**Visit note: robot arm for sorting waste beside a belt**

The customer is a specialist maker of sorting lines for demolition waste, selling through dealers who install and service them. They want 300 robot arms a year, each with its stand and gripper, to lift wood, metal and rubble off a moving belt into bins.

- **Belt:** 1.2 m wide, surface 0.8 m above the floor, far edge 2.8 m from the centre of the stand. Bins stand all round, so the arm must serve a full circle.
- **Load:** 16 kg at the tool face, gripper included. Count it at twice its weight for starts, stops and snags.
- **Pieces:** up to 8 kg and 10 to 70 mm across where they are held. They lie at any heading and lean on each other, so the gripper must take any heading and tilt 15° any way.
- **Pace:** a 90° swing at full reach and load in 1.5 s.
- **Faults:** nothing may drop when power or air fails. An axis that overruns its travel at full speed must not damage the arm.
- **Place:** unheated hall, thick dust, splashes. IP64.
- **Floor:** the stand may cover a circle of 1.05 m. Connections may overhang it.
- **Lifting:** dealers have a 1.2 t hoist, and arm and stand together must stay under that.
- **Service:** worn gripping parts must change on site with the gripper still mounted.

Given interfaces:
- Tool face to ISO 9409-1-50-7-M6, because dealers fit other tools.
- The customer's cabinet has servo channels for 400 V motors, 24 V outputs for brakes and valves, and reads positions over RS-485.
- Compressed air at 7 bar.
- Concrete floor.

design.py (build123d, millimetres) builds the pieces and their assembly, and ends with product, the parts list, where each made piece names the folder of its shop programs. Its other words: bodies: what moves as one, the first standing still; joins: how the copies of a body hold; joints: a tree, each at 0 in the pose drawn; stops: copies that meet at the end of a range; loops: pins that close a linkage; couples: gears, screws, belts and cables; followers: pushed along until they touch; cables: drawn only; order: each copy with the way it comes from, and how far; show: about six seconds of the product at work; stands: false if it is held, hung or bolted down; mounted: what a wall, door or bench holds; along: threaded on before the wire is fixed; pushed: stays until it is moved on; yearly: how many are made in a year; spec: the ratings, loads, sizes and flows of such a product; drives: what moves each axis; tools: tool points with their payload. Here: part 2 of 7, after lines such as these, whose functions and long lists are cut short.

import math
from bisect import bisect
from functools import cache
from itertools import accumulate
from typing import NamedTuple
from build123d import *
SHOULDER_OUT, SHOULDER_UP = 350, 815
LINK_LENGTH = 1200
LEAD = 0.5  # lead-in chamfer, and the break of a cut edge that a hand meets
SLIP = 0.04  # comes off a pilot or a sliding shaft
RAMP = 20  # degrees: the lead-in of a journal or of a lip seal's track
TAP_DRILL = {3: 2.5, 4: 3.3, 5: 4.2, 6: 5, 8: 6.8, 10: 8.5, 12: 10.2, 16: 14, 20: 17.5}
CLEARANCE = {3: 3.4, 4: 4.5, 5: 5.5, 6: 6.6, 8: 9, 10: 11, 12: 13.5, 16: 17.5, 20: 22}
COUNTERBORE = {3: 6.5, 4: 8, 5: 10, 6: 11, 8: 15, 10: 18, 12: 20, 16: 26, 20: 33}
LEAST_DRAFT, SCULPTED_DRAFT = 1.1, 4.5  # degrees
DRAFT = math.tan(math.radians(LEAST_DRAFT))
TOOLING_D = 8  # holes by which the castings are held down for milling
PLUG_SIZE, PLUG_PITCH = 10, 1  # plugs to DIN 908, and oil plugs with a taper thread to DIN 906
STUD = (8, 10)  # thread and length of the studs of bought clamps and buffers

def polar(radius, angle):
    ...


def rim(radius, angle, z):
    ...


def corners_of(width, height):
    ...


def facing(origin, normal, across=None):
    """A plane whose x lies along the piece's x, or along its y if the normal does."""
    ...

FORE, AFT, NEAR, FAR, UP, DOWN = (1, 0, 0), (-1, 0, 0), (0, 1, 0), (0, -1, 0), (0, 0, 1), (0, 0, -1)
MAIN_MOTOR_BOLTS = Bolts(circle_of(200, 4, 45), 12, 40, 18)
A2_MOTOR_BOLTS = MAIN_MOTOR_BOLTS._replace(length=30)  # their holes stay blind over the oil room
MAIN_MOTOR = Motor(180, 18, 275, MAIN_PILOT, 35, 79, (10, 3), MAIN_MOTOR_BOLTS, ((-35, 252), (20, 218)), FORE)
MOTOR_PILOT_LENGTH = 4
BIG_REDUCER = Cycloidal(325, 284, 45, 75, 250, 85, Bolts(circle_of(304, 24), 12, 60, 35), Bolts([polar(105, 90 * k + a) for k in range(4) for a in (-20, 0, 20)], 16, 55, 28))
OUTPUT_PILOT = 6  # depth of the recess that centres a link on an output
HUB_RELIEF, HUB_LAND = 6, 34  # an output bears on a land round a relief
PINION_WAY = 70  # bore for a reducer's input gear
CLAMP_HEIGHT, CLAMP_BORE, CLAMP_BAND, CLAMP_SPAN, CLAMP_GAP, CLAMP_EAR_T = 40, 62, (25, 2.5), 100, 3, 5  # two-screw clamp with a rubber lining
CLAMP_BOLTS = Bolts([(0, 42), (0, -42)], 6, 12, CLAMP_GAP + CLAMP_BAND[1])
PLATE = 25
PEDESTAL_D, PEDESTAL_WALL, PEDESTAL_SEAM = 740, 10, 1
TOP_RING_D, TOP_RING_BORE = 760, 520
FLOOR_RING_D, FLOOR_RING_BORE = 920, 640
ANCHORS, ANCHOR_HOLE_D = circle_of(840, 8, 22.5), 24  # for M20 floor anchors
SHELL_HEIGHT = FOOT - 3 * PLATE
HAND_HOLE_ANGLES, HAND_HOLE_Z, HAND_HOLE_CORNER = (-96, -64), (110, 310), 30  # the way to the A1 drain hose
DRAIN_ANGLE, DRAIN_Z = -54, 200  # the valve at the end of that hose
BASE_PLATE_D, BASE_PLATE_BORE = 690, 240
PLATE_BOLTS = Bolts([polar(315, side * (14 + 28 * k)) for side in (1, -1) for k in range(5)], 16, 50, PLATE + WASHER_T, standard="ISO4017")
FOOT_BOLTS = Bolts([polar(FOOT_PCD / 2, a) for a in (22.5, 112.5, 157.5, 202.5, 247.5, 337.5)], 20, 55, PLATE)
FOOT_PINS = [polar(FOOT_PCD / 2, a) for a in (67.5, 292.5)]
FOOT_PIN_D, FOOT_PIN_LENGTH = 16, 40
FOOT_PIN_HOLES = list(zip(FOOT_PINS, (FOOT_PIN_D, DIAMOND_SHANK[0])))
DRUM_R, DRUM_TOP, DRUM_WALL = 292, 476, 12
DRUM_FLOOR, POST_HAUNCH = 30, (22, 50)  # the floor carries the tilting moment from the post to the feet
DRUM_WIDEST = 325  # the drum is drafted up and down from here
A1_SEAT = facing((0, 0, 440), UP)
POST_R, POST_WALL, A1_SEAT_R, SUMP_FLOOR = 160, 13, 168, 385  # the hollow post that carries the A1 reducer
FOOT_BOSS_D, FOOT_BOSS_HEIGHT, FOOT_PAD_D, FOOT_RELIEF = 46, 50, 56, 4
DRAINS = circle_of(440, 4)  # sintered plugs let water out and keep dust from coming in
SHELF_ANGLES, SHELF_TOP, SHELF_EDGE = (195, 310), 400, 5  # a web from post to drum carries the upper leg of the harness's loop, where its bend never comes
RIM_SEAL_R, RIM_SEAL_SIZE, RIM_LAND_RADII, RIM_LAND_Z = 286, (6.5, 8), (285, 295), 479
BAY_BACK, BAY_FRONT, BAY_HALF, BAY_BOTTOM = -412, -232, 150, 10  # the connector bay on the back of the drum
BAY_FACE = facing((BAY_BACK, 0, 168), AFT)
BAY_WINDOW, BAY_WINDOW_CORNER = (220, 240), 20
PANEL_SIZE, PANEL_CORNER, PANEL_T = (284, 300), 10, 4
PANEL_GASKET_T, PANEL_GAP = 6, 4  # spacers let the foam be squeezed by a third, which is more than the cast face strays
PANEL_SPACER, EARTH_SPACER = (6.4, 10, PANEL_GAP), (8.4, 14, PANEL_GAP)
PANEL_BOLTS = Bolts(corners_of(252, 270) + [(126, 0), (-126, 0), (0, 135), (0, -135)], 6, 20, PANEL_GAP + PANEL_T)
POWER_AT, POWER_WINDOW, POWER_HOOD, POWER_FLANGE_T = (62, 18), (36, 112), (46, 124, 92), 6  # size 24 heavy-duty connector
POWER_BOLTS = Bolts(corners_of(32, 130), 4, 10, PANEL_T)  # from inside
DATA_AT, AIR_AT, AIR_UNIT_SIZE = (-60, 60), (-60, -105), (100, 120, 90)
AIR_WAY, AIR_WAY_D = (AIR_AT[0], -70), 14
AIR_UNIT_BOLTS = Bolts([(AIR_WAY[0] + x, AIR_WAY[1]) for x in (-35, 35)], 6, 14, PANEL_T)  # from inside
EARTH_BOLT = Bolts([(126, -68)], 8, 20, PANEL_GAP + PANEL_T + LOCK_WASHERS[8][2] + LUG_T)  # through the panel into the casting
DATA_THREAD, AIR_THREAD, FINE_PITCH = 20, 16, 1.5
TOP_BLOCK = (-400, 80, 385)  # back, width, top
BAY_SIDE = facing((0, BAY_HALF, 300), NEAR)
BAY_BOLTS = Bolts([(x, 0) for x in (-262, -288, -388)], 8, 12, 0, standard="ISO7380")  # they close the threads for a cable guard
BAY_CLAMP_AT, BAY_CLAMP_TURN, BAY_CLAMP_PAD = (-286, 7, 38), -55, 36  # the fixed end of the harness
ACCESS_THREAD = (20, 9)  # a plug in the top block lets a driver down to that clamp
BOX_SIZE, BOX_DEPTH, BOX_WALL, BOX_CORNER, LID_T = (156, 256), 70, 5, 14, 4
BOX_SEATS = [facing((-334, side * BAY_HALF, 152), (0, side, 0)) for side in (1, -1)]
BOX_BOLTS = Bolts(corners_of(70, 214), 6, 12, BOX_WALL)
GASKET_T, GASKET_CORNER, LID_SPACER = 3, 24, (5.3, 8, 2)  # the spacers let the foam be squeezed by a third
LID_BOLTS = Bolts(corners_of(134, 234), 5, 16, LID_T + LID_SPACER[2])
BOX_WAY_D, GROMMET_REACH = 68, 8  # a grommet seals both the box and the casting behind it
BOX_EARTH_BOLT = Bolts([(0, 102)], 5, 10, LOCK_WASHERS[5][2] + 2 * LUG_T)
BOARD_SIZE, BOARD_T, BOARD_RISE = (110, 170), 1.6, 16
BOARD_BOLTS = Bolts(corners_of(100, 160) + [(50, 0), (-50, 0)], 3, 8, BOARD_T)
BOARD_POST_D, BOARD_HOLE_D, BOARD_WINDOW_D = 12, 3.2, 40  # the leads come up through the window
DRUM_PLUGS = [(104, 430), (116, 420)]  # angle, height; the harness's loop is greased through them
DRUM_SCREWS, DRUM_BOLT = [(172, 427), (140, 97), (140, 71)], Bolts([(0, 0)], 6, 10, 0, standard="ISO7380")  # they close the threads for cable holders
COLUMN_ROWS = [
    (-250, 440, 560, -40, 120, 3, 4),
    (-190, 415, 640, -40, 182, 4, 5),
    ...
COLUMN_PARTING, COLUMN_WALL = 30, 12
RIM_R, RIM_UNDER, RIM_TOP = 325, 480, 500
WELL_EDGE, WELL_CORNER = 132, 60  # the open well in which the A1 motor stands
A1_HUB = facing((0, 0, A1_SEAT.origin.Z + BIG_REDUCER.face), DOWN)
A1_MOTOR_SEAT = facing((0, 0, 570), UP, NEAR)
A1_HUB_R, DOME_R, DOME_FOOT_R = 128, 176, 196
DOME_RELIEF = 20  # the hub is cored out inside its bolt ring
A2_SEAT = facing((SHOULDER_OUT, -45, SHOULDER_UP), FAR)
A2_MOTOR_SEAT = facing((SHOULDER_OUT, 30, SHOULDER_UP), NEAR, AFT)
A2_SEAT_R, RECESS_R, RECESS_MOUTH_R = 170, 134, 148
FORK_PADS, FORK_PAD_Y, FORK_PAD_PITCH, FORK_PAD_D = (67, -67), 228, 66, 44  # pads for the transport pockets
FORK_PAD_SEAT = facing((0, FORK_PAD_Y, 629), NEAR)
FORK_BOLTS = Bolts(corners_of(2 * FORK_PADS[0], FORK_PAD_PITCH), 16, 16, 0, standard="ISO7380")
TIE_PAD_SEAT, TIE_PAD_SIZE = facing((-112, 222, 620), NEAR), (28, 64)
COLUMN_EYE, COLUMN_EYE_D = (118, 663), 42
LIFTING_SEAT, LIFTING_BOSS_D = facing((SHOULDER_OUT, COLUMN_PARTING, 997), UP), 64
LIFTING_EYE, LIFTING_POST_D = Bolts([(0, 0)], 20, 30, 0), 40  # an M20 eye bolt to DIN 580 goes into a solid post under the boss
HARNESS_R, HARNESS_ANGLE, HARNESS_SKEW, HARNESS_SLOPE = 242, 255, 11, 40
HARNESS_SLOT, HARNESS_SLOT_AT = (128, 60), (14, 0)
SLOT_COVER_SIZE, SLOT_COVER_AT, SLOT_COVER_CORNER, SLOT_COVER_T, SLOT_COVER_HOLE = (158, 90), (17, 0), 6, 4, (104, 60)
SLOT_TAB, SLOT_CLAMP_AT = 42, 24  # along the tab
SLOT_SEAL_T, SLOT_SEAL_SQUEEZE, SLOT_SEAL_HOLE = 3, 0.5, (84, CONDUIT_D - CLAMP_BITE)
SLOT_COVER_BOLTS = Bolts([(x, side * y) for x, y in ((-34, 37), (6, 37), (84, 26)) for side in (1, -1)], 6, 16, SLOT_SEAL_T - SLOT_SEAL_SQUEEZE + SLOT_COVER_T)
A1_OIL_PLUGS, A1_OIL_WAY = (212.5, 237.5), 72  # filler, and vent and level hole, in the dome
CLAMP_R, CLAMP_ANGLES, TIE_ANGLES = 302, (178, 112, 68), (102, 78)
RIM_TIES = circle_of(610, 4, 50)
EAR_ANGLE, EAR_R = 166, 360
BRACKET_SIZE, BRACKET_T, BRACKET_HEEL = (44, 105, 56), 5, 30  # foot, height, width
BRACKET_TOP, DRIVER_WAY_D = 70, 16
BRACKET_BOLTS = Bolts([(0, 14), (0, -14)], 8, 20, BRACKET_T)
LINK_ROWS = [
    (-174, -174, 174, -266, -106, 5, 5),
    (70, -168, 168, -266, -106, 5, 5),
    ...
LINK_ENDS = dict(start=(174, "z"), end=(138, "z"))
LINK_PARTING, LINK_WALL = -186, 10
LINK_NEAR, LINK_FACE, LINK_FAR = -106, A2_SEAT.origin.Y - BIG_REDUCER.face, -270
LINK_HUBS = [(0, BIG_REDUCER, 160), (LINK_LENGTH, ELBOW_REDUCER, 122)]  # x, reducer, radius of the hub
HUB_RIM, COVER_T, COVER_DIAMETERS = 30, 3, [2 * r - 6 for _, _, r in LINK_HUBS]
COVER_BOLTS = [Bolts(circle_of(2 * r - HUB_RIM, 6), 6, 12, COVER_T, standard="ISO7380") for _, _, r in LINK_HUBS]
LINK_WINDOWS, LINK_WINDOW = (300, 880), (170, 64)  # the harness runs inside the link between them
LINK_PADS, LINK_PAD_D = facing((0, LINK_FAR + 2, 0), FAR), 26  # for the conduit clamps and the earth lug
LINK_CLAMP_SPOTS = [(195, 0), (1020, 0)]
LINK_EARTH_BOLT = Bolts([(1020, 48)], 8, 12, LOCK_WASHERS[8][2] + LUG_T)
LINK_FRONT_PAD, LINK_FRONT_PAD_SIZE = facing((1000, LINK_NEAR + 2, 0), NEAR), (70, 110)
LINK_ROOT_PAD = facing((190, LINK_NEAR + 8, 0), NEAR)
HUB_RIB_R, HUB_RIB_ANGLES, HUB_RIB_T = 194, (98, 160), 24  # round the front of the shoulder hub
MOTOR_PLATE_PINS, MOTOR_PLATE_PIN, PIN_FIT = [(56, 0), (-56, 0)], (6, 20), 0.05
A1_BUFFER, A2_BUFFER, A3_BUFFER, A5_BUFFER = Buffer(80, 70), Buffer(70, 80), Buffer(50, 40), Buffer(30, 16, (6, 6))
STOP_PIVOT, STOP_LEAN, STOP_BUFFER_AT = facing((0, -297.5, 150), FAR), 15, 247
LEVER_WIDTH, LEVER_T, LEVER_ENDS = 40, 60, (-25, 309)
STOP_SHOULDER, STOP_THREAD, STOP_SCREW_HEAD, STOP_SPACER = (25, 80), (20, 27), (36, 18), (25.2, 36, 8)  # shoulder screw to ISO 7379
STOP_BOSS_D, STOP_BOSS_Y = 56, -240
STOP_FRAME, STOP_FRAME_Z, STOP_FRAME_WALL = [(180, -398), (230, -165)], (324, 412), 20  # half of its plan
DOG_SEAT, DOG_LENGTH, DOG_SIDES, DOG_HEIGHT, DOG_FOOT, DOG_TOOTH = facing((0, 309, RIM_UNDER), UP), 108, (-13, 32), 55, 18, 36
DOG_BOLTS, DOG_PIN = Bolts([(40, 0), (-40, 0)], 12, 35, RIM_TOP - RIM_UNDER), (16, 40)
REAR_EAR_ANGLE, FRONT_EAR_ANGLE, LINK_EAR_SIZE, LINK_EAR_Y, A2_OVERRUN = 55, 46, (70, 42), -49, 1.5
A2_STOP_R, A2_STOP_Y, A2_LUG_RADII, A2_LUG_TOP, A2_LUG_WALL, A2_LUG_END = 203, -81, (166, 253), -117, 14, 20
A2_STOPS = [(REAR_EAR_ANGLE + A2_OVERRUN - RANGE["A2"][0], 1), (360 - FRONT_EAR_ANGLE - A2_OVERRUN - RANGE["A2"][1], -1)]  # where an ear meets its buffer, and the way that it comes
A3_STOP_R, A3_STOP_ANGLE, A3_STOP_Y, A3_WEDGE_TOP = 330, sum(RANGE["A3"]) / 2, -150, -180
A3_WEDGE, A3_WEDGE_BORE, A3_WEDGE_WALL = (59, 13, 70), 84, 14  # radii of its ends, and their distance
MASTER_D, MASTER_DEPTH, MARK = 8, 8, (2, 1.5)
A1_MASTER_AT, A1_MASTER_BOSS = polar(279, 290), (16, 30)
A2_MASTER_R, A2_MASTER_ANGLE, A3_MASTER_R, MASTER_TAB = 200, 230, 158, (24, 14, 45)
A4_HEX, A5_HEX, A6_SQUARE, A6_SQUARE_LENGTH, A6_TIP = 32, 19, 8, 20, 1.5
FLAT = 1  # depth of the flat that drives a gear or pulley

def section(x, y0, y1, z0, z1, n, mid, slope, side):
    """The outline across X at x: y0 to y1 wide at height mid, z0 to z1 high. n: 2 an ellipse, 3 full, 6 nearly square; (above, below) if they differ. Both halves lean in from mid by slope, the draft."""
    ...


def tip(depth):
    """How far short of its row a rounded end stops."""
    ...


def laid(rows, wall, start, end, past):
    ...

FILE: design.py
def body(rows, wall=0.0, start=None, end=None, side=0, past=1.0, draft=1.5, at=Plane.XY):
    """A smooth solid along X through rows (x, y0, y1, z0, z1, n, mid); n and mid may be left off; mid = z0 (a flat bottom) is for solid bodies with square or dome ends only.
    start, end: (depth, "dome", "y", "z" or "flat") closes that end inside the first or last x, round or with an edge radius, and the next row lies further in than depth; None cuts it square and leaves it open.
    With wall: the room inside, which runs past an open end. side: 1 or -1 gives only what lies above or below mid; a room then reaches 1 past it, so that a half shell is the one less the other. at: where X, Y and Z lie."""
    rows = [(*r[:6], r[6] - side * bool(wall)) for r in laid(rows, wall, start, end, past)]
    near = [(rows[max(k - 1, 0)], rows[min(k + 1, len(rows) - 1)]) for k in range(len(rows))]
    steep = [min(math.hypot(1, max(abs(b[1] - a[1]), abs(b[2] - a[2])) / (b[0] - a[0])), 4) for a, b in near]
    return Solid.make_loft([at * section(*r, math.tan(math.radians(draft)) * s, side) for r, s in zip(rows, steep)])


def sculpted(rows, parting=0, wall=0.0, **ends):
    """A body through rows (x, z0, z1, y0, y1, near fullness, far fullness), drafted along y from its parting."""
    return body([(x, z0, z1, -y1, -y0, (far, near), -parting) for x, z0, z1, y0, y1, near, far in rows], wall, draft=SCULPTED_DRAFT, at=Plane.XZ, **ends)


# ================================================================ features
SINK = (Align.CENTER, Align.CENTER, Align.MAX)
STAND = (Align.CENTER, Align.CENTER, Align.MIN)
CUT = Mode.SUBTRACT


def revolved(outline, plane=Plane.XY, mode=Mode.ADD):
    """Revolves an outline of (radius, height) about the plane's normal."""
    with BuildSketch(Plane(plane.origin, plane.x_dir, -plane.y_dir)) as half:
        with BuildLine():
            Polyline(*outline, close=True)
        make_face()
    return revolve(half.sketch, Axis(plane.origin, plane.z_dir), mode=mode)


def ring(bore, outside, z0, z1, plane=Plane.XY, mode=Mode.ADD):
    return revolved([(bore / 2, z0), (outside / 2, z0), (outside / 2, z1), (bore / 2, z1)], plane, mode)


def slab(size, corner, z0, z1, plane=Plane.XY, at=(0, 0), taper=0, mode=Mode.ADD):
    """A rectangle with round corners, extruded from z0 to z1 along the plane's normal."""
    with BuildSketch(plane.offset(z0)) as outline:
        with Locations(at):
            RectangleRounded(*size, corner) if corner else Rectangle(*size)
    return extrude(outline.sketch, abs(z1 - z0), dir=plane.z_dir * math.copysign(1, z1 - z0), taper=taper, mode=mode)


def on(plane, spots):
    return [plane.location * Pos(x, y) for x, y in spots]


def holes(plane, spots, *steps):
    """Stepped holes of (diameter, depth) under the plane."""
    with Locations(*on(plane, spots)):
        for diameter, depth in steps:
            Cylinder(diameter / 2, depth, align=SINK, mode=CUT)


def bosses(plane, spots, diameter, height, draft=2):
    """Drafted bosses whose tops lie in the plane."""
    with Locations(*on(plane, spots)):
        Cone(diameter / 2 + height * math.tan(math.radians(draft)), diameter / 2, height, align=SINK)


def tapped(bolts, plane):
    holes(plane, bolts.spots, (bolts.size, bolts.thread), (TAP_DRILL[bolts.size], bolts.drill))


def stud_hole(plane, spots=((0, 0),)):
    holes(plane, spots, (STUD[0], STUD[1] + 2), (TAP_DRILL[STUD[0]], STUD[1] + 5))


def oil_way(plane, depth):
    """A tapped mouth, and a drilled way that ends in the drill's point."""
    r = (PLUG_SIZE - PLUG_PITCH) / 2
    revolved([(0, 3), (PLUG_SIZE / 2, 3), (PLUG_SIZE / 2, -12), (r, -12), (r, -depth - 0.01), (0, -depth - 0.6 * r)], plane, CUT)


def dowel_hole(plane, spot, diameter, depth):
    holes(plane, [spot], (diameter, depth), (diameter - 0.2, depth + 2))


def shifted(plane, spot):
    return plane.shift_origin(plane.from_local_coords((*spot, 0)))


def cleared(bolts, plane):
    """Clearance holes and counterbores in the piece that the screws clamp on the plane."""
    holes(plane.offset(bolts.grip), bolts.spots, (CLEARANCE[bolts.size], bolts.grip))
    if bolts.sunk:
        holes(plane.offset(bolts.grip + bolts.sunk), bolts.spots, (COUNTERBORE[bolts.size], bolts.sunk))


def seat(plane, diameter, depth):
    """A bore under the plane, with a lead-in."""
    revolved([(0, 0), (diameter / 2 + LEAD, 0), (diameter / 2, -LEAD), (diameter / 2, -depth), (0, -depth)], plane, CUT)


def break_rim(plane, diameter):
    """Breaks the edge of a round pad that is faced."""
    revolved([(diameter / 2 - LEAD, 0), (diameter / 2 + LEAD, 0), (diameter / 2 + LEAD, -2 * LEAD)], plane, CUT)


def hexagon(across_flats, z0, z1, mode):
    with BuildSketch(Plane.XY.offset(z0)) as outline:
        RegularPolygon(across_flats / 2, 6, major_radius=False)
    return extrude(outline.sketch, z1 - z0, mode=mode)


def square_socket(z0, z1):
    slab((A6_SQUARE + 2 * SLIP,) * 2, 0, z0, z1, mode=CUT)


def flat(diameter, z0, z1, mode=CUT):
    """Takes a flat off a shaft on its +x side, or adds it to a bore."""
    slab((FLAT + 0.5, 2 * math.sqrt(FLAT * diameter) + 0.5), 0, z0, z1, at=(diameter / 2 - FLAT + (FLAT + 0.5) / 2, 0), mode=mode)


def contour(steps, length, side, ends, ramps=()):
    """(radius, z) along the outside (side 1) or the bore (side -1) of a round piece, with its edges chamfered."""
    points, start = [], 0
    for k, (diameter, end) in enumerate(steps):
        r = diameter / 2
        before = steps[k - 1][0] / 2 if k else r - side * 9
        after = steps[k + 1][0] / 2 if k + 1 < len(steps) else r - side * 9 * (end == length)
        leads = (LEAD if k else ends[0], ends[1] if end == length else LEAD)
        first, last = (min(lead, side * (r - other) / 3) for lead, other in zip(leads, (before, after)))
        points += [(r - side * first, start), (r, start + first)] if first > 0.3 else [(r, start)]
        if diameter in ramps:
            points += [(r, end - (r - after) / math.tan(math.radians(RAMP)))]
        else:
            points += [(r, end - last), (r - side * last, end)] if last > 0.3 else [(r, end)]
        start = end
    return points


def turned(piece):
    bore = contour(piece.inside, piece.length, -1, piece.mouths)
    solid_from = piece.inside[-1][1] if piece.inside else 0
    core = [(0, solid_from), (0, piece.length)] if solid_from < piece.length else []
    revolved(contour(piece.outside, piece.length, 1, piece.tips, piece.ramps) + (bore + core)[::-1])


def plain(piece):
    with BuildPart() as part:
        turned(piece)
    return part.part


def hull(big, small, distance, plane):
    """The outline round a circle at the origin and a second one further along x."""
    lean = math.degrees(math.acos((big - small) / distance))
    (ax, ay), (bx, by) = polar(big, lean), polar(small, lean)
    with BuildSketch(plane) as outline:
        with BuildLine():
            ThreePointArc((ax, ay), (-big, 0), (ax, -ay))
            Line((ax, -ay), (distance + bx, -by))
            ThreePointArc((distance + bx, -by), (distance + small, 0), (distance + bx, by))
            Line((distance + bx, by), (ax, ay))
        make_face()
    return outline.sketch


def sector(inner, outer, angles, plane):
    """The outline of a part of a ring."""
    first, last = angles
    with BuildSketch(plane) as outline:
        with BuildLine():
            for radius in (inner, outer):
                CenterArc((0, 0), radius, first, last - first)
            for angle in angles:
                Line(polar(inner, angle), polar(outer, angle))
        make_face()
    return outline.sketch


def folded(corners, width, thickness, plane):
    """Sheet whose outside runs through the corners on the plane, turning left by right angles; it is as wide to both sides."""
    ways = [(Vector(b) - Vector(a)).normalized() for a, b in zip(corners, corners[1:])]
    lefts = [Vector(0, 0), *(Vector(-way.Y, way.X) * thickness for way in ways), Vector(0, 0)]
    inside = [Vector(corner) + before + after for corner, before, after in zip(corners, lefts, lefts[1:])]
    with BuildSketch(plane) as section_:
        with BuildLine():
            FilletPolyline(*corners, radius=2 * thickness)
            FilletPolyline(*inside, radius=thickness)
            for end in (0, -1):
                Line(corners[end], inside[end])
        make_face()
    extrude(section_.sketch, width / 2, both=True)


def flank(plane, spot, angle, height):
    """The face of a drafted wall that rises from the plane, so high above the spot; it looks along the angle."""
    normal = plane.from_local_coords((*polar(1, angle), DRAFT)) - plane.origin
    return Plane(plane.from_local_coords((*spot, height)), plane.z_dir.cross(normal), normal)


def turned_on(plane, spot, angle):
    """The plane with its origin at the spot and its x along the angle."""
    return Plane(plane.location * Pos(spot) * Rot(0, 0, angle))


def draft_face(plane, width, reach):
    """Lets a flat face fall away along y, to both sides of the parting through the plane's origin."""
    with BuildSketch(Plane(plane.origin, NEAR, Vector(NEAR).cross(plane.z_dir))) as roof:
        Polygon((-reach, -reach * DRAFT), (0, -0.01), (reach, -reach * DRAFT), (reach, 1), (-reach, 1), align=None)
    extrude(roof.sketch, width / 2, both=True, mode=CUT)


def flipped(plane):
    """The same face seen from the other side: x stays, y turns round."""
    return Plane(plane.origin, plane.x_dir, -plane.z_dir)


def side_plane(y, normal):
    """A plane across y whose coordinates are x and z on the far side, x and -z on the near side."""
    return facing((0, y, 0), normal)


# ================================================================ pedestal
def make_floor_ring():
    with BuildPart() as part:
        ring(FLOOR_RING_BORE, FLOOR_RING_D, 0, PLATE)
        chamfer(part.edges().filter_by(GeomType.CIRCLE), LEAD)
        for spot in ANCHORS:
            seat(shifted(Plane.XY.offset(PLATE), spot), ANCHOR_HOLE_D, PLATE)
    return part.part


def hand_hole():
    (first, last), (bottom, top) = HAND_HOLE_ANGLES, HAND_HOLE_Z
    with BuildPart() as opening:
        with BuildSketch(Plane((0, 0, 0), (*polar(1, first), 0), (*polar(1, first - 90), 0))):
            with Locations(((PEDESTAL_D - PEDESTAL_WALL) / 2, (bottom + top) / 2)):
                Rectangle(PEDESTAL_WALL + 2, top - bottom)
        revolve(axis=Axis.Z, revolution_arc=last - first)
        fillet(opening.edges().sort_by(SortBy.LENGTH)[:4], HAND_HOLE_CORNER)
    return opening.part


DRAIN_SEAT = Plane(rim(PEDESTAL_D / 2, DRAIN_ANGLE, DRAIN_Z), UP, rim(1, DRAIN_ANGLE, 0))


def make_pedestal_shell():
    with BuildPart() as part:
        ring(PEDESTAL_D - 2 * PEDESTAL_WALL, PEDESTAL_D, 0, SHELL_HEIGHT)
        slab((4 * PEDESTAL_WALL, PEDESTAL_SEAM), 0, 0, SHELL_HEIGHT, at=(PEDESTAL_D / 2, 0), mode=CUT)  # root gap of the seam
        add(hand_hole(), mode=CUT)
        chamfer([edge for skin in part.faces().sort_by(SortBy.AREA)[-2:] for edge in skin.inner_wires()[0].edges()], LEAD)
        holes(DRAIN_SEAT.offset(1), [(0, 0)], (AIR_THREAD, PEDESTAL_WALL + 2))
    return part.part


def make_top_ring():
    with BuildPart() as part:
        ring(TOP_RING_BORE, TOP_RING_D, 0, PLATE)
        chamfer(part.edges().filter_by(GeomType.CIRCLE), LEAD)
        holes(Plane.XY.offset(PLATE), PLATE_BOLTS.spots, (PLATE_BOLTS.size, PLATE))
    return part.part


def make_base_plate():
    with BuildPart() as part:
        ring(BASE_PLATE_BORE, BASE_PLATE_D, -PLATE, 0)
        chamfer(part.edges().filter_by(GeomType.CIRCLE), LEAD)
        holes(Plane.XY, PLATE_BOLTS.spots, (CLEARANCE[PLATE_BOLTS.size], PLATE))
        holes(Plane.XY, FOOT_BOLTS.spots, (CLEARANCE[FOOT_BOLTS.size], PLATE))
        holes(Plane.XY, FOOT_PINS, (FOOT_PIN_D + PIN_FIT, PLATE))
    return part.part


# ================================================================ base
FOOT_FACE = Plane((0, 0, 0), AFT, DOWN)
under_foot = lambda spots: [(-x, y) for x, y in spots]
drum_r = lambda z: DRUM_R - DRAFT * abs(z - DRUM_WIDEST)
DRUM_PLUG_SEATS, DRUM_SCREW_SEATS = ([Plane(rim(drum_r(z) + 0.1, a, z), UP, rim(1, a, 0)) for a, z in places] for places in (DRUM_PLUGS, DRUM_SCREWS))
RIM_SEAL_SEAT = Plane.XY.offset(RIM_LAND_Z - RIM_SEAL_SIZE[1])
SHELF_FACE = Plane.XY.offset(SHELF_TOP)


STOP_BUFFER_REACH = LEVER_WIDTH / 2 + A1_BUFFER.height  # from the lever's middle to a buffer's seat
LEVER_PLANES = [turned_on(STOP_PIVOT, (0, 0), -side * STOP_LEAN) for side in (1, -1)]
A1_BUFFER_SEATS = [Plane(lever.from_local_coords((side * STOP_BUFFER_REACH, STOP_BUFFER_AT, LEVER_T / 2)), NEAR, lever.x_dir * -side) for side, lever in zip((1, -1), LEVER_PLANES)]
SHOULDER_SEAT = STOP_PIVOT.offset(LEVER_T + 0.5 - STOP_SHOULDER[1])
BAY_CLAMP_SEAT = facing(BAY_CLAMP_AT, UP, rim(1, BAY_CLAMP_TURN, 0))
BAY_CLAMP_UNDER = facing((*BAY_CLAMP_AT[:2], FOOT_RELIEF - 1), DOWN)
ACCESS_SEAT = shifted(BAY_CLAMP_SEAT, CLAMP_BOLTS.spots[1]).offset(TOP_BLOCK[2] - BAY_CLAMP_AT[2])


def stop_frame():
    """The frame on the drum through which the stop lever swings. The ends of its pocket carry the buffers."""
    (bottom, top), (lean_x, lean_z) = STOP_FRAME_Z, polar(1, STOP_LEAN)
    with BuildSketch(Plane.XY.offset(bottom)) as plan:
        Polygon(*STOP_FRAME, *[(-x, y) for x, y in STOP_FRAME[::-1]], align=None)
        fillet(plan.vertices().group_by(Axis.Y)[0], STOP_FRAME_WALL)
    extrude(plan.sketch, top - bottom, taper=2)
    sections = []
    for z in (bottom - 1, top + 1):
        with BuildSketch(Plane.XY.offset(z)) as pocket:
            with Locations((0, STOP_FRAME[0][1] + STOP_FRAME_WALL - 2 * DRAFT * (z - bottom))):
                RectangleRounded(2 * (STOP_BUFFER_REACH + (z - STOP_PIVOT.origin.Z) * lean_z) / lean_x, DRUM_R, 4, align=(Align.CENTER, Align.MIN))
        sections.append(pocket.sketch)
    loft(sections, ruled=True, mode=CUT)


@cache
def base_skin():
    with BuildPart() as skin:
        stop_frame()
        revolved([(0, FOOT_RELIEF), (drum_r(FOOT_RELIEF), FOOT_RELIEF), (DRUM_R, DRUM_WIDEST), (drum_r(DRUM_TOP), DRUM_TOP), (0, DRUM_TOP)])
        slab((-BAY_BACK - 200, 2 * BAY_HALF), 6, BAY_BOTTOM, DRUM_WIDEST, at=((BAY_BACK - 200) / 2, 0))
        bosses(FOOT_FACE, under_foot(FOOT_BOLTS.spots + FOOT_PINS), FOOT_PAD_D, FOOT_RELIEF + 1, draft=15)
        bosses(BAY_CLAMP_UNDER, [(0, 0)], BAY_CLAMP_PAD, BAY_BOTTOM, draft=15)
        back, width, top = TOP_BLOCK
        slab((-back - 270, width), 10, DRUM_WIDEST, top, at=((back - 270) / 2, 0), taper=3)
    return skin.part


def shelf():
    with BuildPart() as web:
        extrude(sector(POST_R - POST_WALL, DRUM_R - DRUM_WALL / 2, SHELF_ANGLES, SHELF_FACE), DRUM_WALL, dir=DOWN)
        fillet(web.edges().filter_by(GeomType.LINE).group_by(Axis.Z)[-1], SHELF_EDGE)
    return web.part


@cache
def base_room():
    """The ring-shaped room in which the harness rolls, and the connector bay."""
    inner = lambda z: drum_r(z) - DRUM_WALL
    seat_z = A1_SEAT.origin.Z
    with BuildPart() as room:
        revolved([(POST_R + POST_HAUNCH[0], DRUM_FLOOR), (inner(0) - 8, DRUM_FLOOR), (inner(0), DRUM_FLOOR + 8), (inner(DRUM_WIDEST), DRUM_WIDEST), (inner(DRUM_TOP), DRUM_TOP), (A1_SEAT_R, DRUM_TOP), (A1_SEAT_R, seat_z - 45), (POST_R, SUMP_FLOOR - 30), (POST_R, DRUM_FLOOR + POST_HAUNCH[1]), (POST_R + 8, DRUM_FLOOR + 12)])
        add(shelf(), mode=CUT)
        ring(0, 2 * A1_SEAT_R + 2, seat_z, DRUM_TOP)
        slab((BAY_FRONT - BAY_BACK - DRUM_WALL, 2 * (BAY_HALF - DRUM_WALL)), 8, DRUM_FLOOR, DRUM_WIDEST - DRUM_WALL, at=((BAY_BACK + DRUM_WALL + BAY_FRONT) / 2, 0))
        back, width, top = TOP_BLOCK
        slab((-back - DRUM_WALL - DRUM_R, width - 2 * DRUM_WALL), 8, DRUM_WIDEST - DRUM_WALL, top - DRUM_WALL, at=((back + DRUM_WALL - DRUM_R) / 2, 0), taper=3)
        slab(BAY_WINDOW, BAY_WINDOW_CORNER, 0, -2 * DRUM_WALL, BAY_FACE)
        for side in BOX_SEATS:
            ring(0, BOX_WAY_D, -2 * DRUM_WALL, 0, side)
        with Locations(*on(Plane.XY.offset(FOOT_BOSS_HEIGHT), FOOT_BOLTS.spots + FOOT_PINS)):
            Cone(FOOT_BOSS_D / 2 + 6, FOOT_BOSS_D / 2, FOOT_BOSS_HEIGHT, align=SINK, mode=CUT)
        with Locations(BAY_CLAMP_SEAT):
            Cone(BAY_CLAMP_PAD / 2 + 6, BAY_CLAMP_PAD / 2, BAY_CLAMP_AT[2] - DRUM_FLOOR, align=SINK, mode=CUT)
        ring(0, STOP_BOSS_D, STOP_PIVOT.origin.Y - STOP_BOSS_Y, 0, STOP_PIVOT, CUT)
        holes(Plane.XY.offset(DRUM_TOP), [A1_MASTER_AT], A1_MASTER_BOSS)
    return room.part


POST_HOLLOW = [(0, 0), (POST_R - POST_WALL, 0), (POST_R - POST_WALL, SUMP_FLOOR - 40), (POST_R - POST_WALL - 24, SUMP_FLOOR - POST_WALL), (0, SUMP_FLOOR - POST_WALL)]
SUMP = [(0, SUMP_FLOOR), (BIG_REDUCER.pilot / 2 - 12, SUMP_FLOOR), (BIG_REDUCER.pilot / 2 - 4, SUMP_FLOOR + 8), (BIG_REDUCER.pilot / 2 - 4, A1_SEAT.origin.Z), (0, A1_SEAT.origin.Z)]
SUMP_PLUG = facing((0, 0, SUMP_FLOOR - POST_WALL), DOWN)


def make_base():
    with BuildPart() as part:
        add(base_skin())
        add(base_room(), mode=CUT)
        revolved(POST_HOLLOW, mode=CUT)
        revolved(SUMP, mode=CUT)
        seat(A1_SEAT, BIG_REDUCER.pilot, BIG_REDUCER.pilot_length + 1)
        tapped(BIG_REDUCER.case_bolts, A1_SEAT)
        holes(SUMP_PLUG, [(0, 0)], (PLUG_SIZE, POST_WALL))
        holes(Plane.XY.offset(DRUM_TOP), [A1_MASTER_AT], (MASTER_D, 2 * MASTER_DEPTH))
        holes(STOP_PIVOT, [(0, 0)], (STOP_SHOULDER[0], SHOULDER_SEAT.origin.Y - STOP_PIVOT.origin.Y), (STOP_THREAD[0], STOP_BOSS_Y - STOP_PIVOT.origin.Y))
        for plane in A1_BUFFER_SEATS:
            stud_hole(plane)
        holes(BAY_CLAMP_SEAT, [(0, 0)], (STUD[0], BAY_CLAMP_AT[2]))
        holes(BAY_SIDE, BAY_BOLTS.spots, (BAY_BOLTS.size, DRUM_WALL))
        tapped(FOOT_BOLTS._replace(spots=under_foot(FOOT_BOLTS.spots)), FOOT_FACE)
        for spot, diameter in FOOT_PIN_HOLES:
            holes(FOOT_FACE, under_foot([spot]), (diameter, FOOT_PIN_LENGTH / 2 + 5))
        holes(FOOT_FACE, DRAINS, (PLUG_SIZE, DRUM_FLOOR))
        holes(SHELF_FACE, DRAINS[-1:], (TOOLING_D, DRUM_WALL))
        holes(ACCESS_SEAT, [(0, 0)], (ACCESS_THREAD[0], DRUM_WALL))
        revolved([(RIM_SEAL_R, RIM_SEAL_SEAT.origin.Z), (DRUM_R, RIM_SEAL_SEAT.origin.Z), (DRUM_R, DRUM_TOP), (RIM_SEAL_R - LEAD, DRUM_TOP), (RIM_SEAL_R, DRUM_TOP - LEAD)], mode=CUT)
        for bolts in (PANEL_BOLTS, EARTH_BOLT):
            holes(BAY_FACE, bolts.spots, (bolts.size, DRUM_WALL))
        for side in BOX_SEATS:
            holes(side, BOX_BOLTS.spots, (BOX_BOLTS.size, DRUM_WALL))
        for plug in DRUM_PLUG_SEATS:
            holes(plug.offset(3), [(0, 0)], (PLUG_SIZE, DRUM_WALL + 5))
        for plane in DRUM_SCREW_SEATS:
            holes(plane.offset(3), DRUM_BOLT.spots, (DRUM_BOLT.size, DRUM_WALL + 5))
    return part.part


def make_stop_lever():
    with BuildPart() as part:
        slab((LEVER_WIDTH, LEVER_ENDS[1] - LEVER_ENDS[0]), 0, 0, LEVER_T, at=(0, sum(LEVER_ENDS) / 2))
        holes(Plane.XY.offset(LEVER_T), [(0, 0)], (STOP_SHOULDER[0], LEVER_T))
    return part.part


def make_connector_panel():
    with BuildPart() as part:
        slab(PANEL_SIZE, PANEL_CORNER, 0, PANEL_T)
        slab(POWER_WINDOW, 3, 0, PANEL_T, at=POWER_AT, mode=CUT)
        top = Plane.XY.offset(PANEL_T)
        cleared(PANEL_BOLTS, Plane.XY)
        cleared(POWER_BOLTS, shifted(Plane.XY, POWER_AT))
        holes(top, [DATA_AT], (DATA_THREAD, PANEL_T))
        holes(top, [AIR_WAY], (AIR_WAY_D, PANEL_T))
        cleared(AIR_UNIT_BOLTS, Plane.XY)
        cleared(EARTH_BOLT, Plane.XY)
    return part.part


def make_panel_gasket():
    top = Plane.XY.offset(PANEL_GASKET_T)
    with BuildPart() as part:
        slab(PANEL_SIZE, PANEL_CORNER, 0, PANEL_GASKET_T)
        slab(BAY_WINDOW, BAY_WINDOW_CORNER, 0, PANEL_GASKET_T, mode=CUT)
        holes(top, PANEL_BOLTS.spots, (PANEL_SPACER[1], PANEL_GASKET_T))
        holes(top, EARTH_BOLT.spots, (EARTH_SPACER[1], PANEL_GASKET_T))
    return part.part


BOX_RIM = Plane.XY.offset(BOX_DEPTH)
BOX_POSTS = Plane.XY.offset(BOARD_RISE)
BOX_DRAFT, BOX_LUG = 1.5, 12


@cache
def box_blank():
    inside = [v - 2 * BOX_WALL for v in BOX_SIZE]
    with BuildPart() as blank:
        slab(BOX_SIZE, BOX_CORNER, BOX_DEPTH, 0, taper=BOX_DRAFT)
        with BuildSketch(BOX_RIM) as opening:
            Rectangle(*inside)
            with Locations(*corners_of(*inside)):
                RectangleRounded(2 * BOX_LUG, 2 * BOX_LUG, 6, mode=CUT)
            fillet(opening.vertices().filter_by(lambda v: max(abs(v.X) - inside[0] / 2, abs(v.Y) - inside[1] / 2) > -0.1), 5)
        extrude(opening.sketch, BOX_DEPTH - BOX_WALL, dir=DOWN, taper=BOX_DRAFT, mode=CUT)
        bosses(BOX_POSTS, BOARD_BOLTS.spots + BOX_EARTH_BOLT.spots, BOARD_POST_D, BOARD_RISE - 1)
        fillet(blank.faces().filter_by(Plane.XY).sort_by(Axis.Z)[1].edges(), 2.5)
        revolved([(0, 0), (BOX_WAY_D / 2, 0), (BOX_WAY_D / 2 + 0.3, BOX_WALL), (0, BOX_WALL)], mode=CUT)
    return blank.part


def make_box():
    with BuildPart() as part:
        add(box_blank())
        cleared(BOX_BOLTS, Plane.XY)
        tapped(LID_BOLTS, BOX_RIM)
        tapped(BOARD_BOLTS, BOX_POSTS)
        tapped(BOX_EARTH_BOLT, BOX_POSTS)
    return part.part


def make_box_lid():
    with BuildPart() as part:
        slab(BOX_SIZE, BOX_CORNER, 0, LID_T)
        cleared(LID_BOLTS, Plane.XY)
    return part.part


def make_lid_gasket():
    with BuildPart() as part:
        with BuildSketch() as opening:
            Rectangle(*(v - 2 * BOX_WALL for v in BOX_SIZE))
            chamfer(opening.vertices(), GASKET_CORNER)
        slab(BOX_SIZE, BOX_CORNER, 0, GASKET_T)
        extrude(opening.sketch, GASKET_T, mode=CUT)
        holes(Plane.XY.offset(GASKET_T), LID_BOLTS.spots, (LID_SPACER[1], GASKET_T))
    return part.part


def make_resolver_board():
    with BuildPart() as part:
        slab(BOARD_SIZE, 0, 0, BOARD_T)
        holes(Plane.XY.offset(BOARD_T), BOARD_BOLTS.spots, (BOARD_HOLE_D, BOARD_T))
        holes(Plane.XY.offset(BOARD_T), [(0, 0)], (BOARD_WINDOW_D, BOARD_T))
    return part.part


# ================================================================ rotating column
near_side = lambda spots: [(x, -z) for x, z in spots]
A1_OUTPUT_BOLTS = BIG_REDUCER.output_bolts._replace(sunk=A1_MOTOR_SEAT.origin.Z - A1_HUB.origin.Z - BIG_REDUCER.output_bolts.grip)
RIM_FACE, RIM_T = Plane.XY.offset(RIM_TOP), RIM_TOP - RIM_UNDER
CLAMP_SPOTS = [polar(CLAMP_R, a) for a in CLAMP_ANGLES + TIE_ANGLES]
BRACKET_SEAT = Plane((*polar(EAR_R - 26, EAR_ANGLE), RIM_TOP), (*polar(1, EAR_ANGLE), 0), UP)
HARNESS_SEAT = Plane((*polar(HARNESS_R, HARNESS_ANGLE), RIM_UNDER), (*polar(1, HARNESS_ANGLE + 90 + HARNESS_SKEW), 0), UP)
COLUMN_TIP = facing((COLUMN_ROWS[-1][0], COLUMN_PARTING, SHOULDER_UP), FORE)
A2_LUG_FOOT = 30  # how far the lug reaches into the wall behind the reducer's seat
A2_STOP_HEIGHT, A2_LUG_HEIGHT = A2_SEAT.origin.Y - A2_STOP_Y, A2_SEAT.origin.Y - A2_LUG_TOP
A2_BUFFER_SEATS = [flank(turned_on(A2_SEAT, (0, 0), angle), (A2_STOP_R, side * A2_BUFFER.height), -90 * side, A2_STOP_HEIGHT) for angle, side in A2_STOPS]
A2_MASTER = shifted(A2_SEAT.offset(A2_LUG_HEIGHT), polar(A2_MASTER_R, A2_MASTER_ANGLE))
A2_OIL_PLUGS = [(0, 112), (0, -112)]
RECESS = [(0, 0), (RECESS_R, 0), (RECESS_MOUTH_R, 110), (RECESS_MOUTH_R + 12, 200), (0, 200)]
DOME = [(0, RIM_UNDER), (DOME_R + 26, RIM_UNDER), (DOME_FOOT_R, RIM_TOP), (DOME_R + 2, 526), (A1_HUB_R + 12, 546), (A1_HUB_R, A1_MOTOR_SEAT.origin.Z), (0, A1_MOTOR_SEAT.origin.Z)]
DOME_FLANK = [Vector(r, z) for r, z in DOME[-3:-1]]
DOME_NORMAL = Vector(DOME_FLANK[1].Y - DOME_FLANK[0].Y, DOME_FLANK[0].X - DOME_FLANK[1].X)
A1_PLUG_SEATS = [Plane(rim(middle.X, angle, middle.Y), z_dir=rim(DOME_NORMAL.X, angle, DOME_NORMAL.Y)) for middle in [(DOME_FLANK[0] + DOME_FLANK[1]) / 2] for angle in A1_OIL_PLUGS]
DOME_HOLLOW = [(0, RIM_UNDER), (DOME_R, RIM_UNDER), (DOME_R - 8, 505), (DOME_R - 22, A1_HUB.origin.Z - OUTPUT_PILOT)]
DOME_HOLLOW += [(max(BIG_REDUCER.output / 2 - HUB_LAND - step, 0), A1_HUB.origin.Z + z) for step, z in ((0, -OUTPUT_PILOT), (4, HUB_RELIEF), (10, DOME_RELIEF), (DOME_R, DOME_RELIEF))]

def well(grow=0):
    edge, far = WELL_EDGE + grow, -600
    wall = lambda y: (edge - DRAFT * abs(y - COLUMN_PARTING), y)
    with BuildPart() as room:
        with BuildSketch(Plane.XY.offset(RIM_UNDER - 200)) as outline:
            Polygon((far, far), wall(far), wall(COLUMN_PARTING), wall(edge), (far, edge), align=None)
            fillet(outline.vertices().group_by(Axis.Y)[-1].sort_by(Axis.X)[-1], WELL_CORNER + grow)
        extrude(amount=900)
    return room.part


def lug_outline(plane, inner, outer, margin):
    """The sector of a ring round A2 that keeps a margin from both places where an ear is stopped."""
    with BuildSketch(plane) as outline:
        Circle(outer)
        Circle(inner, mode=CUT)
        for angle, side in A2_STOPS:
            with Locations(Rot(0, 0, angle) * Pos(0, side * (margin - outer))):
                Rectangle(4 * outer, 2 * outer, mode=CUT)
    return outline.sketch


@cache
def column_horn():
    """The sculpted wall that rises from the rim to the shoulder."""
    with BuildPart() as horn:
        add(sculpted(COLUMN_ROWS, COLUMN_PARTING))
        split(bisect_by=Plane.XY.offset(RIM_UNDER + 5), keep=Keep.TOP)
        draft_face(COLUMN_TIP, 60, 90)
        bosses(A2_SEAT, [(0, 0)], 2 * A2_SEAT_R, COLUMN_PARTING - A2_SEAT.origin.Y, draft=1.2)
        foot = lug_outline(A2_SEAT.offset(-A2_LUG_FOOT), A2_LUG_RADII[0] - DRAFT * A2_LUG_FOOT, A2_LUG_RADII[1], A2_BUFFER.height - DRAFT * (A2_LUG_FOOT + A2_STOP_HEIGHT))
        extrude(foot, A2_LUG_FOOT + A2_LUG_HEIGHT, taper=LEAST_DRAFT)
        bosses(LIFTING_SEAT, LIFTING_EYE.spots, LIFTING_BOSS_D, 20, draft=35)
        for x in FORK_PADS:
            slab((FORK_PAD_D + 8, FORK_PAD_PITCH + FORK_PAD_D + 8), FORK_PAD_D / 2 + 3, -50, 0, FORK_PAD_SEAT, at=(x, 0), taper=4)
        slab(TIE_PAD_SIZE, TIE_PAD_SIZE[0] / 2 - 1, -24, 0, TIE_PAD_SEAT, taper=4)
        revolved(RECESS, A2_MOTOR_SEAT, CUT)
    return horn.part


@cache
def column_foot():
    """The round rim that covers the base, with its ear and the dome over the A1 reducer."""
    with BuildPart() as foot:
        revolved([(0, RIM_UNDER), (RIM_R, RIM_UNDER), (RIM_R, RIM_TOP - 4), (RIM_R - 4, RIM_TOP), (0, RIM_TOP)])
        slab((100, 76), 14, -RIM_T, 0, BRACKET_SEAT, at=(-24, 0))
        revolved(DOME)
        ring(*(2 * r for r in RIM_LAND_RADII), RIM_LAND_Z, RIM_UNDER)
    return foot.part


def column_ways(mode):
    """Under the dome, through the rim for the harness, and for the input gears."""
    revolved(DOME_HOLLOW, mode=mode)
    slab(HARNESS_SLOT, HARNESS_SLOT[1] / 2 - 1, -1, 30, HARNESS_SEAT, HARNESS_SLOT_AT, mode=mode)
    for plane, depth in ((A1_MOTOR_SEAT, 60), (A2_MOTOR_SEAT, 40)):
        ring(0, PINION_WAY, -depth, 10, plane, mode)
    ring(0, BIG_REDUCER.pilot - 8, -BIG_REDUCER.pilot_length - 5, 10, A2_SEAT, mode)


@cache
def column_room():
    with BuildPart() as room:
        add(sculpted(COLUMN_ROWS[1:8], COLUMN_PARTING, COLUMN_WALL))
        split(bisect_by=Plane.XY.offset(RIM_TOP + 2), keep=Keep.TOP)
        add(well(COLUMN_WALL), mode=CUT)
        revolved([(r + COLUMN_WALL * bool(r), z + COLUMN_WALL * (z > RIM_TOP)) for r, z in DOME[:-2]] + [(0, DOME[-3][1] + COLUMN_WALL)], mode=CUT)
        revolved([(0, -90), (A2_SEAT_R - 2, -90), (A2_SEAT_R - 2, -30), (RECESS_R + 16, 0), (RECESS_MOUTH_R + 14, 110), (RECESS_MOUTH_R + 26, 200), (0, 200)], A2_MOTOR_SEAT, CUT)
        ring(0, LIFTING_POST_D, -LIFTING_EYE.drill, 0, LIFTING_SEAT, CUT)
        hollow = lug_outline(A2_SEAT.offset(-A2_LUG_FOOT), A2_LUG_RADII[0] + A2_LUG_WALL, A2_LUG_RADII[1] - A2_LUG_WALL, A2_BUFFER.height + A2_LUG_END)
        extrude(hollow, A2_LUG_FOOT + A2_LUG_HEIGHT - A2_LUG_WALL)
    return room.part


def column_windows(mode):
    """Openings from the column's room into the well, and the eye in its wall."""
    slab((110, 120), 30, -4, 2 * COLUMN_WALL + 6, side_plane(WELL_EDGE, NEAR), at=(-5, -680), mode=mode)
    slab((60, 70), 25, -4, 2 * COLUMN_WALL + 6, facing((WELL_EDGE, 30, 640), FORE), mode=mode)
    ring(0, COLUMN_EYE_D, 0, 80, facing((COLUMN_EYE[0], 165, COLUMN_EYE[1]), NEAR), mode)


@cache
def column_blank():
    with BuildPart() as blank:
        add(column_horn())
        add(well(), mode=CUT)
        add(column_room(), mode=CUT)
        column_windows(CUT)
        add(column_foot())
        column_ways(CUT)
    return blank.part


def make_column():
    with BuildPart() as part:
        add(column_blank())
        seat(A1_HUB.offset(OUTPUT_PILOT), BIG_REDUCER.output, OUTPUT_PILOT)
        cleared(A1_OUTPUT_BOLTS, flipped(A1_HUB))
        seat(A2_SEAT, BIG_REDUCER.pilot, BIG_REDUCER.pilot_length + 1)
        tapped(BIG_REDUCER.case_bolts, A2_SEAT)
        for plane in A2_BUFFER_SEATS:
            stud_hole(plane)
        for plane in (A1_MOTOR_SEAT, A2_MOTOR_SEAT):
            seat(plane, MAIN_MOTOR.pilot, MOTOR_PILOT_LENGTH + 1)
        tapped(MAIN_MOTOR_BOLTS, A1_MOTOR_SEAT)
        tapped(A2_MOTOR_BOLTS, A2_MOTOR_SEAT)
        holes(A2_MOTOR_SEAT, A2_OIL_PLUGS, (PLUG_SIZE, 26))
        for plane in A1_PLUG_SEATS:
            oil_way(plane, A1_OIL_WAY)
        holes(A2_MASTER, [(0, 0)], (MASTER_D, A2_LUG_WALL))
        holes(RIM_FACE, [A1_MASTER_AT], (MASTER_D, RIM_T))
        cleared(DOG_BOLTS, DOG_SEAT)
        holes(DOG_SEAT.offset(RIM_T), [(0, 0)], (DOG_PIN[0], RIM_T))
        tapped(SLOT_COVER_BOLTS, HARNESS_SEAT.offset(RIM_T))
        tapped(LIFTING_EYE, LIFTING_SEAT)
        tapped(FORK_BOLTS, FORK_PAD_SEAT)
        holes(RIM_FACE, CLAMP_SPOTS, (STUD[0], RIM_T))
        holes(BRACKET_SEAT, BRACKET_BOLTS.spots, (BRACKET_BOLTS.size, RIM_T))
        holes(RIM_FACE, RIM_TIES, (TOOLING_D, RIM_T))
    return part.part


def make_stop_dog():
    width, middle = DOG_SIDES[1] - DOG_SIDES[0], (0, sum(DOG_SIDES) / 2)
    with BuildPart() as part:
        slab((DOG_LENGTH, width), 0, -DOG_FOOT, 0, at=middle)
        slab((DOG_TOOTH, width), 0, -DOG_HEIGHT, -DOG_FOOT, at=middle)
        holes(Plane.XY, DOG_BOLTS.spots, (DOG_BOLTS.size, DOG_FOOT))
        holes(Plane.XY, [(0, 0)], (DOG_PIN[0], DOG_PIN[1] - RIM_T + 1))
    return part.part


TAB_WAY, TAB_NORMAL = Vector(polar(1, 180 - HARNESS_SLOPE)), Vector(polar(1, 90 - HARNESS_SLOPE))
TAB_ROOT = Vector(-(CLAMP_HEIGHT + (SLOT_COVER_T + SLOT_SEAL_T / 2 - SLOT_SEAL_SQUEEZE) * TAB_NORMAL.Y) / TAB_NORMAL.X, SLOT_COVER_T)  # on the cover's upper face
SLOT_CLAMP_SEAT = Plane(*(Plane.XZ.from_local_coords(v) for v in (TAB_ROOT + TAB_WAY * SLOT_CLAMP_AT, TAB_WAY, TAB_NORMAL)))
SLOT_NOTCH_AT, SLOT_NOTCH_R = polar(HARNESS_R, 90 - HARNESS_SKEW), DOME_FOOT_R + 1  # cover and seal follow the foot of the dome


def make_slot_cover():
    (length, width), t = SLOT_COVER_SIZE, SLOT_COVER_T
    end, tip_ = SLOT_COVER_AT[0] + length / 2, TAB_ROOT + TAB_WAY * SLOT_TAB
    upper, lower = [(end, t), TAB_ROOT, tip_], [(end, 0), (TAB_ROOT.X - t * math.tan(math.radians(HARNESS_SLOPE / 2)), 0), tip_ - TAB_NORMAL * t]
    with BuildPart() as part:
        with BuildSketch(Plane.XZ):
            with BuildLine():
                FilletPolyline(*upper, radius=t)
                FilletPolyline(*lower, radius=2 * t)
                for k in (0, -1):
                    Line(upper[k], lower[k])
            make_face()
        extrude(amount=width / 2, both=True)
        fillet(part.edges().filter_by(lambda edge: math.isclose(edge.length, t)), SLOT_COVER_CORNER)
        slab(SLOT_COVER_HOLE, SLOT_COVER_HOLE[1] / 2 - 1, 0, t, mode=CUT)
        holes(Plane.XY.offset(t), [SLOT_NOTCH_AT], (2 * SLOT_NOTCH_R, t))
        cleared(SLOT_COVER_BOLTS, Plane.XY)
        holes(SLOT_CLAMP_SEAT, [(0, 0)], (CLEARANCE[STUD[0]], t))
    return part.part


def make_slot_seal():
    with BuildPart() as part:
        slab(SLOT_COVER_SIZE, SLOT_COVER_CORNER, 0, SLOT_SEAL_T, at=SLOT_COVER_AT)
        with BuildSketch():
            Ellipse(*(size / 2 for size in SLOT_SEAL_HOLE))
        extrude(amount=SLOT_SEAL_T, mode=CUT)
        holes(Plane.XY.offset(SLOT_SEAL_T), [SLOT_NOTCH_AT], (2 * SLOT_NOTCH_R, SLOT_SEAL_T))
        cleared(SLOT_COVER_BOLTS, Plane.XY)
    return part.part


def make_conduit_bracket():
    foot, height, width = BRACKET_SIZE
    with BuildPart() as part:
        folded([(-foot, 0), (0, 0), (0, height), (-BRACKET_TOP, height)], width, BRACKET_T, Plane.XZ.shift_origin((BRACKET_HEEL, 0, 0)))
        cleared(BRACKET_BOLTS, Plane.XY)
        holes(Plane.XY.offset(height), BRACKET_BOLTS.spots, (DRIVER_WAY_D, BRACKET_T))
    return part.part


# ================================================================ link arm
hub_face = lambda x: facing((x, LINK_FACE, 0), NEAR)
hub_back = lambda x: facing((x, LINK_FAR, 0), FAR)
HUB_PLATE = BIG_REDUCER.output_bolts.grip
LINK_MIDDLE, MASTER_TAB_HEIGHTS = side_plane(LINK_PARTING, NEAR), (A2_LUG_TOP - 5 - LINK_PARTING, LINK_NEAR - 1 - LINK_PARTING)
HUB_PLUG_SEATS = [flipped(hub_face(x)).offset(HUB_PLATE) for x, _, _ in LINK_HUBS]  # the hub plates close the A2 and A3 oil rooms, so their tooling holes are plugged
MASTER_TABS = [turned_on(shifted(LINK_MIDDLE, (x, 0)), polar(r, angle), angle) for x, r, angle in ((0, A2_MASTER_R, 90 - A2_MASTER_ANGLE), (LINK_LENGTH, A3_MASTER_R, 0))]


def hub_opening(radius):
    return 2 * (radius - HUB_RIM)


def link_ears(mode):
    """Their outer flanks meet the A2 buffers."""
    grow = 2 * DRAFT * (A2_STOP_Y - LINK_PARTING)
    with BuildSketch(LINK_MIDDLE) as ears:
        with Locations(*[Rot(0, 0, side * angle) * Pos(A2_STOP_R, -side * LINK_EAR_SIZE[1] / 2) for side, angle in ((1, FRONT_EAR_ANGLE), (-1, REAR_EAR_ANGLE))]):
            RectangleRounded(*(size + grow for size in LINK_EAR_SIZE), 8)
    extrude(ears.sketch, LINK_EAR_Y - LINK_PARTING, taper=LEAST_DRAFT, mode=mode)


@cache
def link_skin():
    with BuildPart() as skin:
        add(sculpted(LINK_ROWS, LINK_PARTING, **LINK_ENDS))
        for x, way in ((LINK_ROWS[0][0] + tip(LINK_ENDS["start"][0]), AFT), (LINK_ROWS[-1][0] - tip(LINK_ENDS["end"][0]), FORE)):
            draft_face(facing((x, LINK_PARTING, 0), way), 90, 80)
        for tab, height in zip(MASTER_TABS, MASTER_TAB_HEIGHTS):
            extrude(hull(*MASTER_TAB, tab.shift_origin(tab.origin - tab.x_dir * MASTER_TAB[2])), height, taper=LEAST_DRAFT)
        extrude(sector(LINK_HUBS[0][2], HUB_RIB_R, HUB_RIB_ANGLES, LINK_MIDDLE), HUB_RIB_T / 2, both=True, taper=5)
        for x, reducer, radius in LINK_HUBS:
            bosses(hub_back(x), [(0, 0)], 2 * radius, 50)
            bosses(hub_face(x).offset(LINK_NEAR - LINK_FACE + 2), [(0, 0)], 2 * radius, 50)
            r, skirt = reducer.pilot / 2 + 3, LINK_NEAR - LINK_FACE + 2
            land = reducer.output / 2 - HUB_LAND
            revolved([(0, -HUB_RELIEF), (land - 4, -HUB_RELIEF), (land, OUTPUT_PILOT), (r, OUTPUT_PILOT), (r + 2, skirt), (0, skirt)], hub_face(x), CUT)
        link_ears(Mode.ADD)
        bosses(LINK_PADS, [*LINK_CLAMP_SPOTS, *LINK_EARTH_BOLT.spots], LINK_PAD_D, 20, draft=5)
        for pad in (LINK_FRONT_PAD, LINK_ROOT_PAD):
            slab([size + 6 for size in LINK_FRONT_PAD_SIZE], 10, -16, 0, pad, taper=10)
    return skin.part


@cache
def link_room():
    with BuildPart() as room:
        add(sculpted(LINK_ROWS, LINK_PARTING, LINK_WALL, **LINK_ENDS))
        for x, reducer, radius in LINK_HUBS:
            revolved([(0, 40), (radius + 4, 40), (radius - 2, -HUB_PLATE + 14), (radius - 16, -HUB_PLATE), (0, -HUB_PLATE)], hub_face(x), CUT)
            revolved([(0, 5), (radius + 4, 5), (radius - 2, -16), (radius - HUB_RIM + 2, -22), (0, -22)], hub_back(x), CUT)
            ring(0, hub_opening(radius), -40, 0, hub_back(x))
        for x in LINK_WINDOWS:
            slab(LINK_WINDOW, LINK_WINDOW[1] / 2 - 1, -50, 0, hub_back(x))
        slab([size + 4 for size in LINK_FRONT_PAD_SIZE], 18, -3 * LINK_WALL, -LINK_WALL, LINK_FRONT_PAD, taper=30)  # the pad is cored out behind
        link_ears(CUT)
    return room.part


def make_link_arm():
    with BuildPart() as part:
        add(link_skin())
        add(link_room(), mode=CUT)
        for (x, reducer, radius), cover in zip(LINK_HUBS, COVER_BOLTS):
            seat(hub_face(x).offset(OUTPUT_PILOT), reducer.output, OUTPUT_PILOT)
            cleared(reducer.output_bolts, flipped(hub_face(x)))
            holes(hub_face(x), [(0, 0)], (PLUG_SIZE, HUB_PLATE))
            tapped(cover, hub_back(x))
            break_rim(hub_back(x), 2 * radius)
        stud_hole(LINK_PADS, LINK_CLAMP_SPOTS)
        tapped(LINK_EARTH_BOLT, LINK_PADS)
        for tab, height in zip(MASTER_TABS, MASTER_TAB_HEIGHTS):
            holes(tab.offset(height), [(0, 0)], (MASTER_D, height))
    return part.part


def link_cover(hub):
    with BuildPart() as part:
        ring(0, COVER_DIAMETERS[hub], 0, COVER_T)
        cleared(COVER_BOLTS[hub], Plane.XY)
    return part.part


def make_shoulder_cover():
    return link_cover(0)


def make_elbow_cover():
    return link_cover(1)


# ================================================================ arm housing and forearm
A3_WEDGE_FOOT = turned_on(side_plane(0, FAR), polar(A3_STOP_R, A3_STOP_ANGLE), A3_STOP_ANGLE + 180)
WEDGE_LEAN = math.degrees(math.acos((A3_WEDGE[0] - A3_WEDGE[1]) / A3_WEDGE[2]))
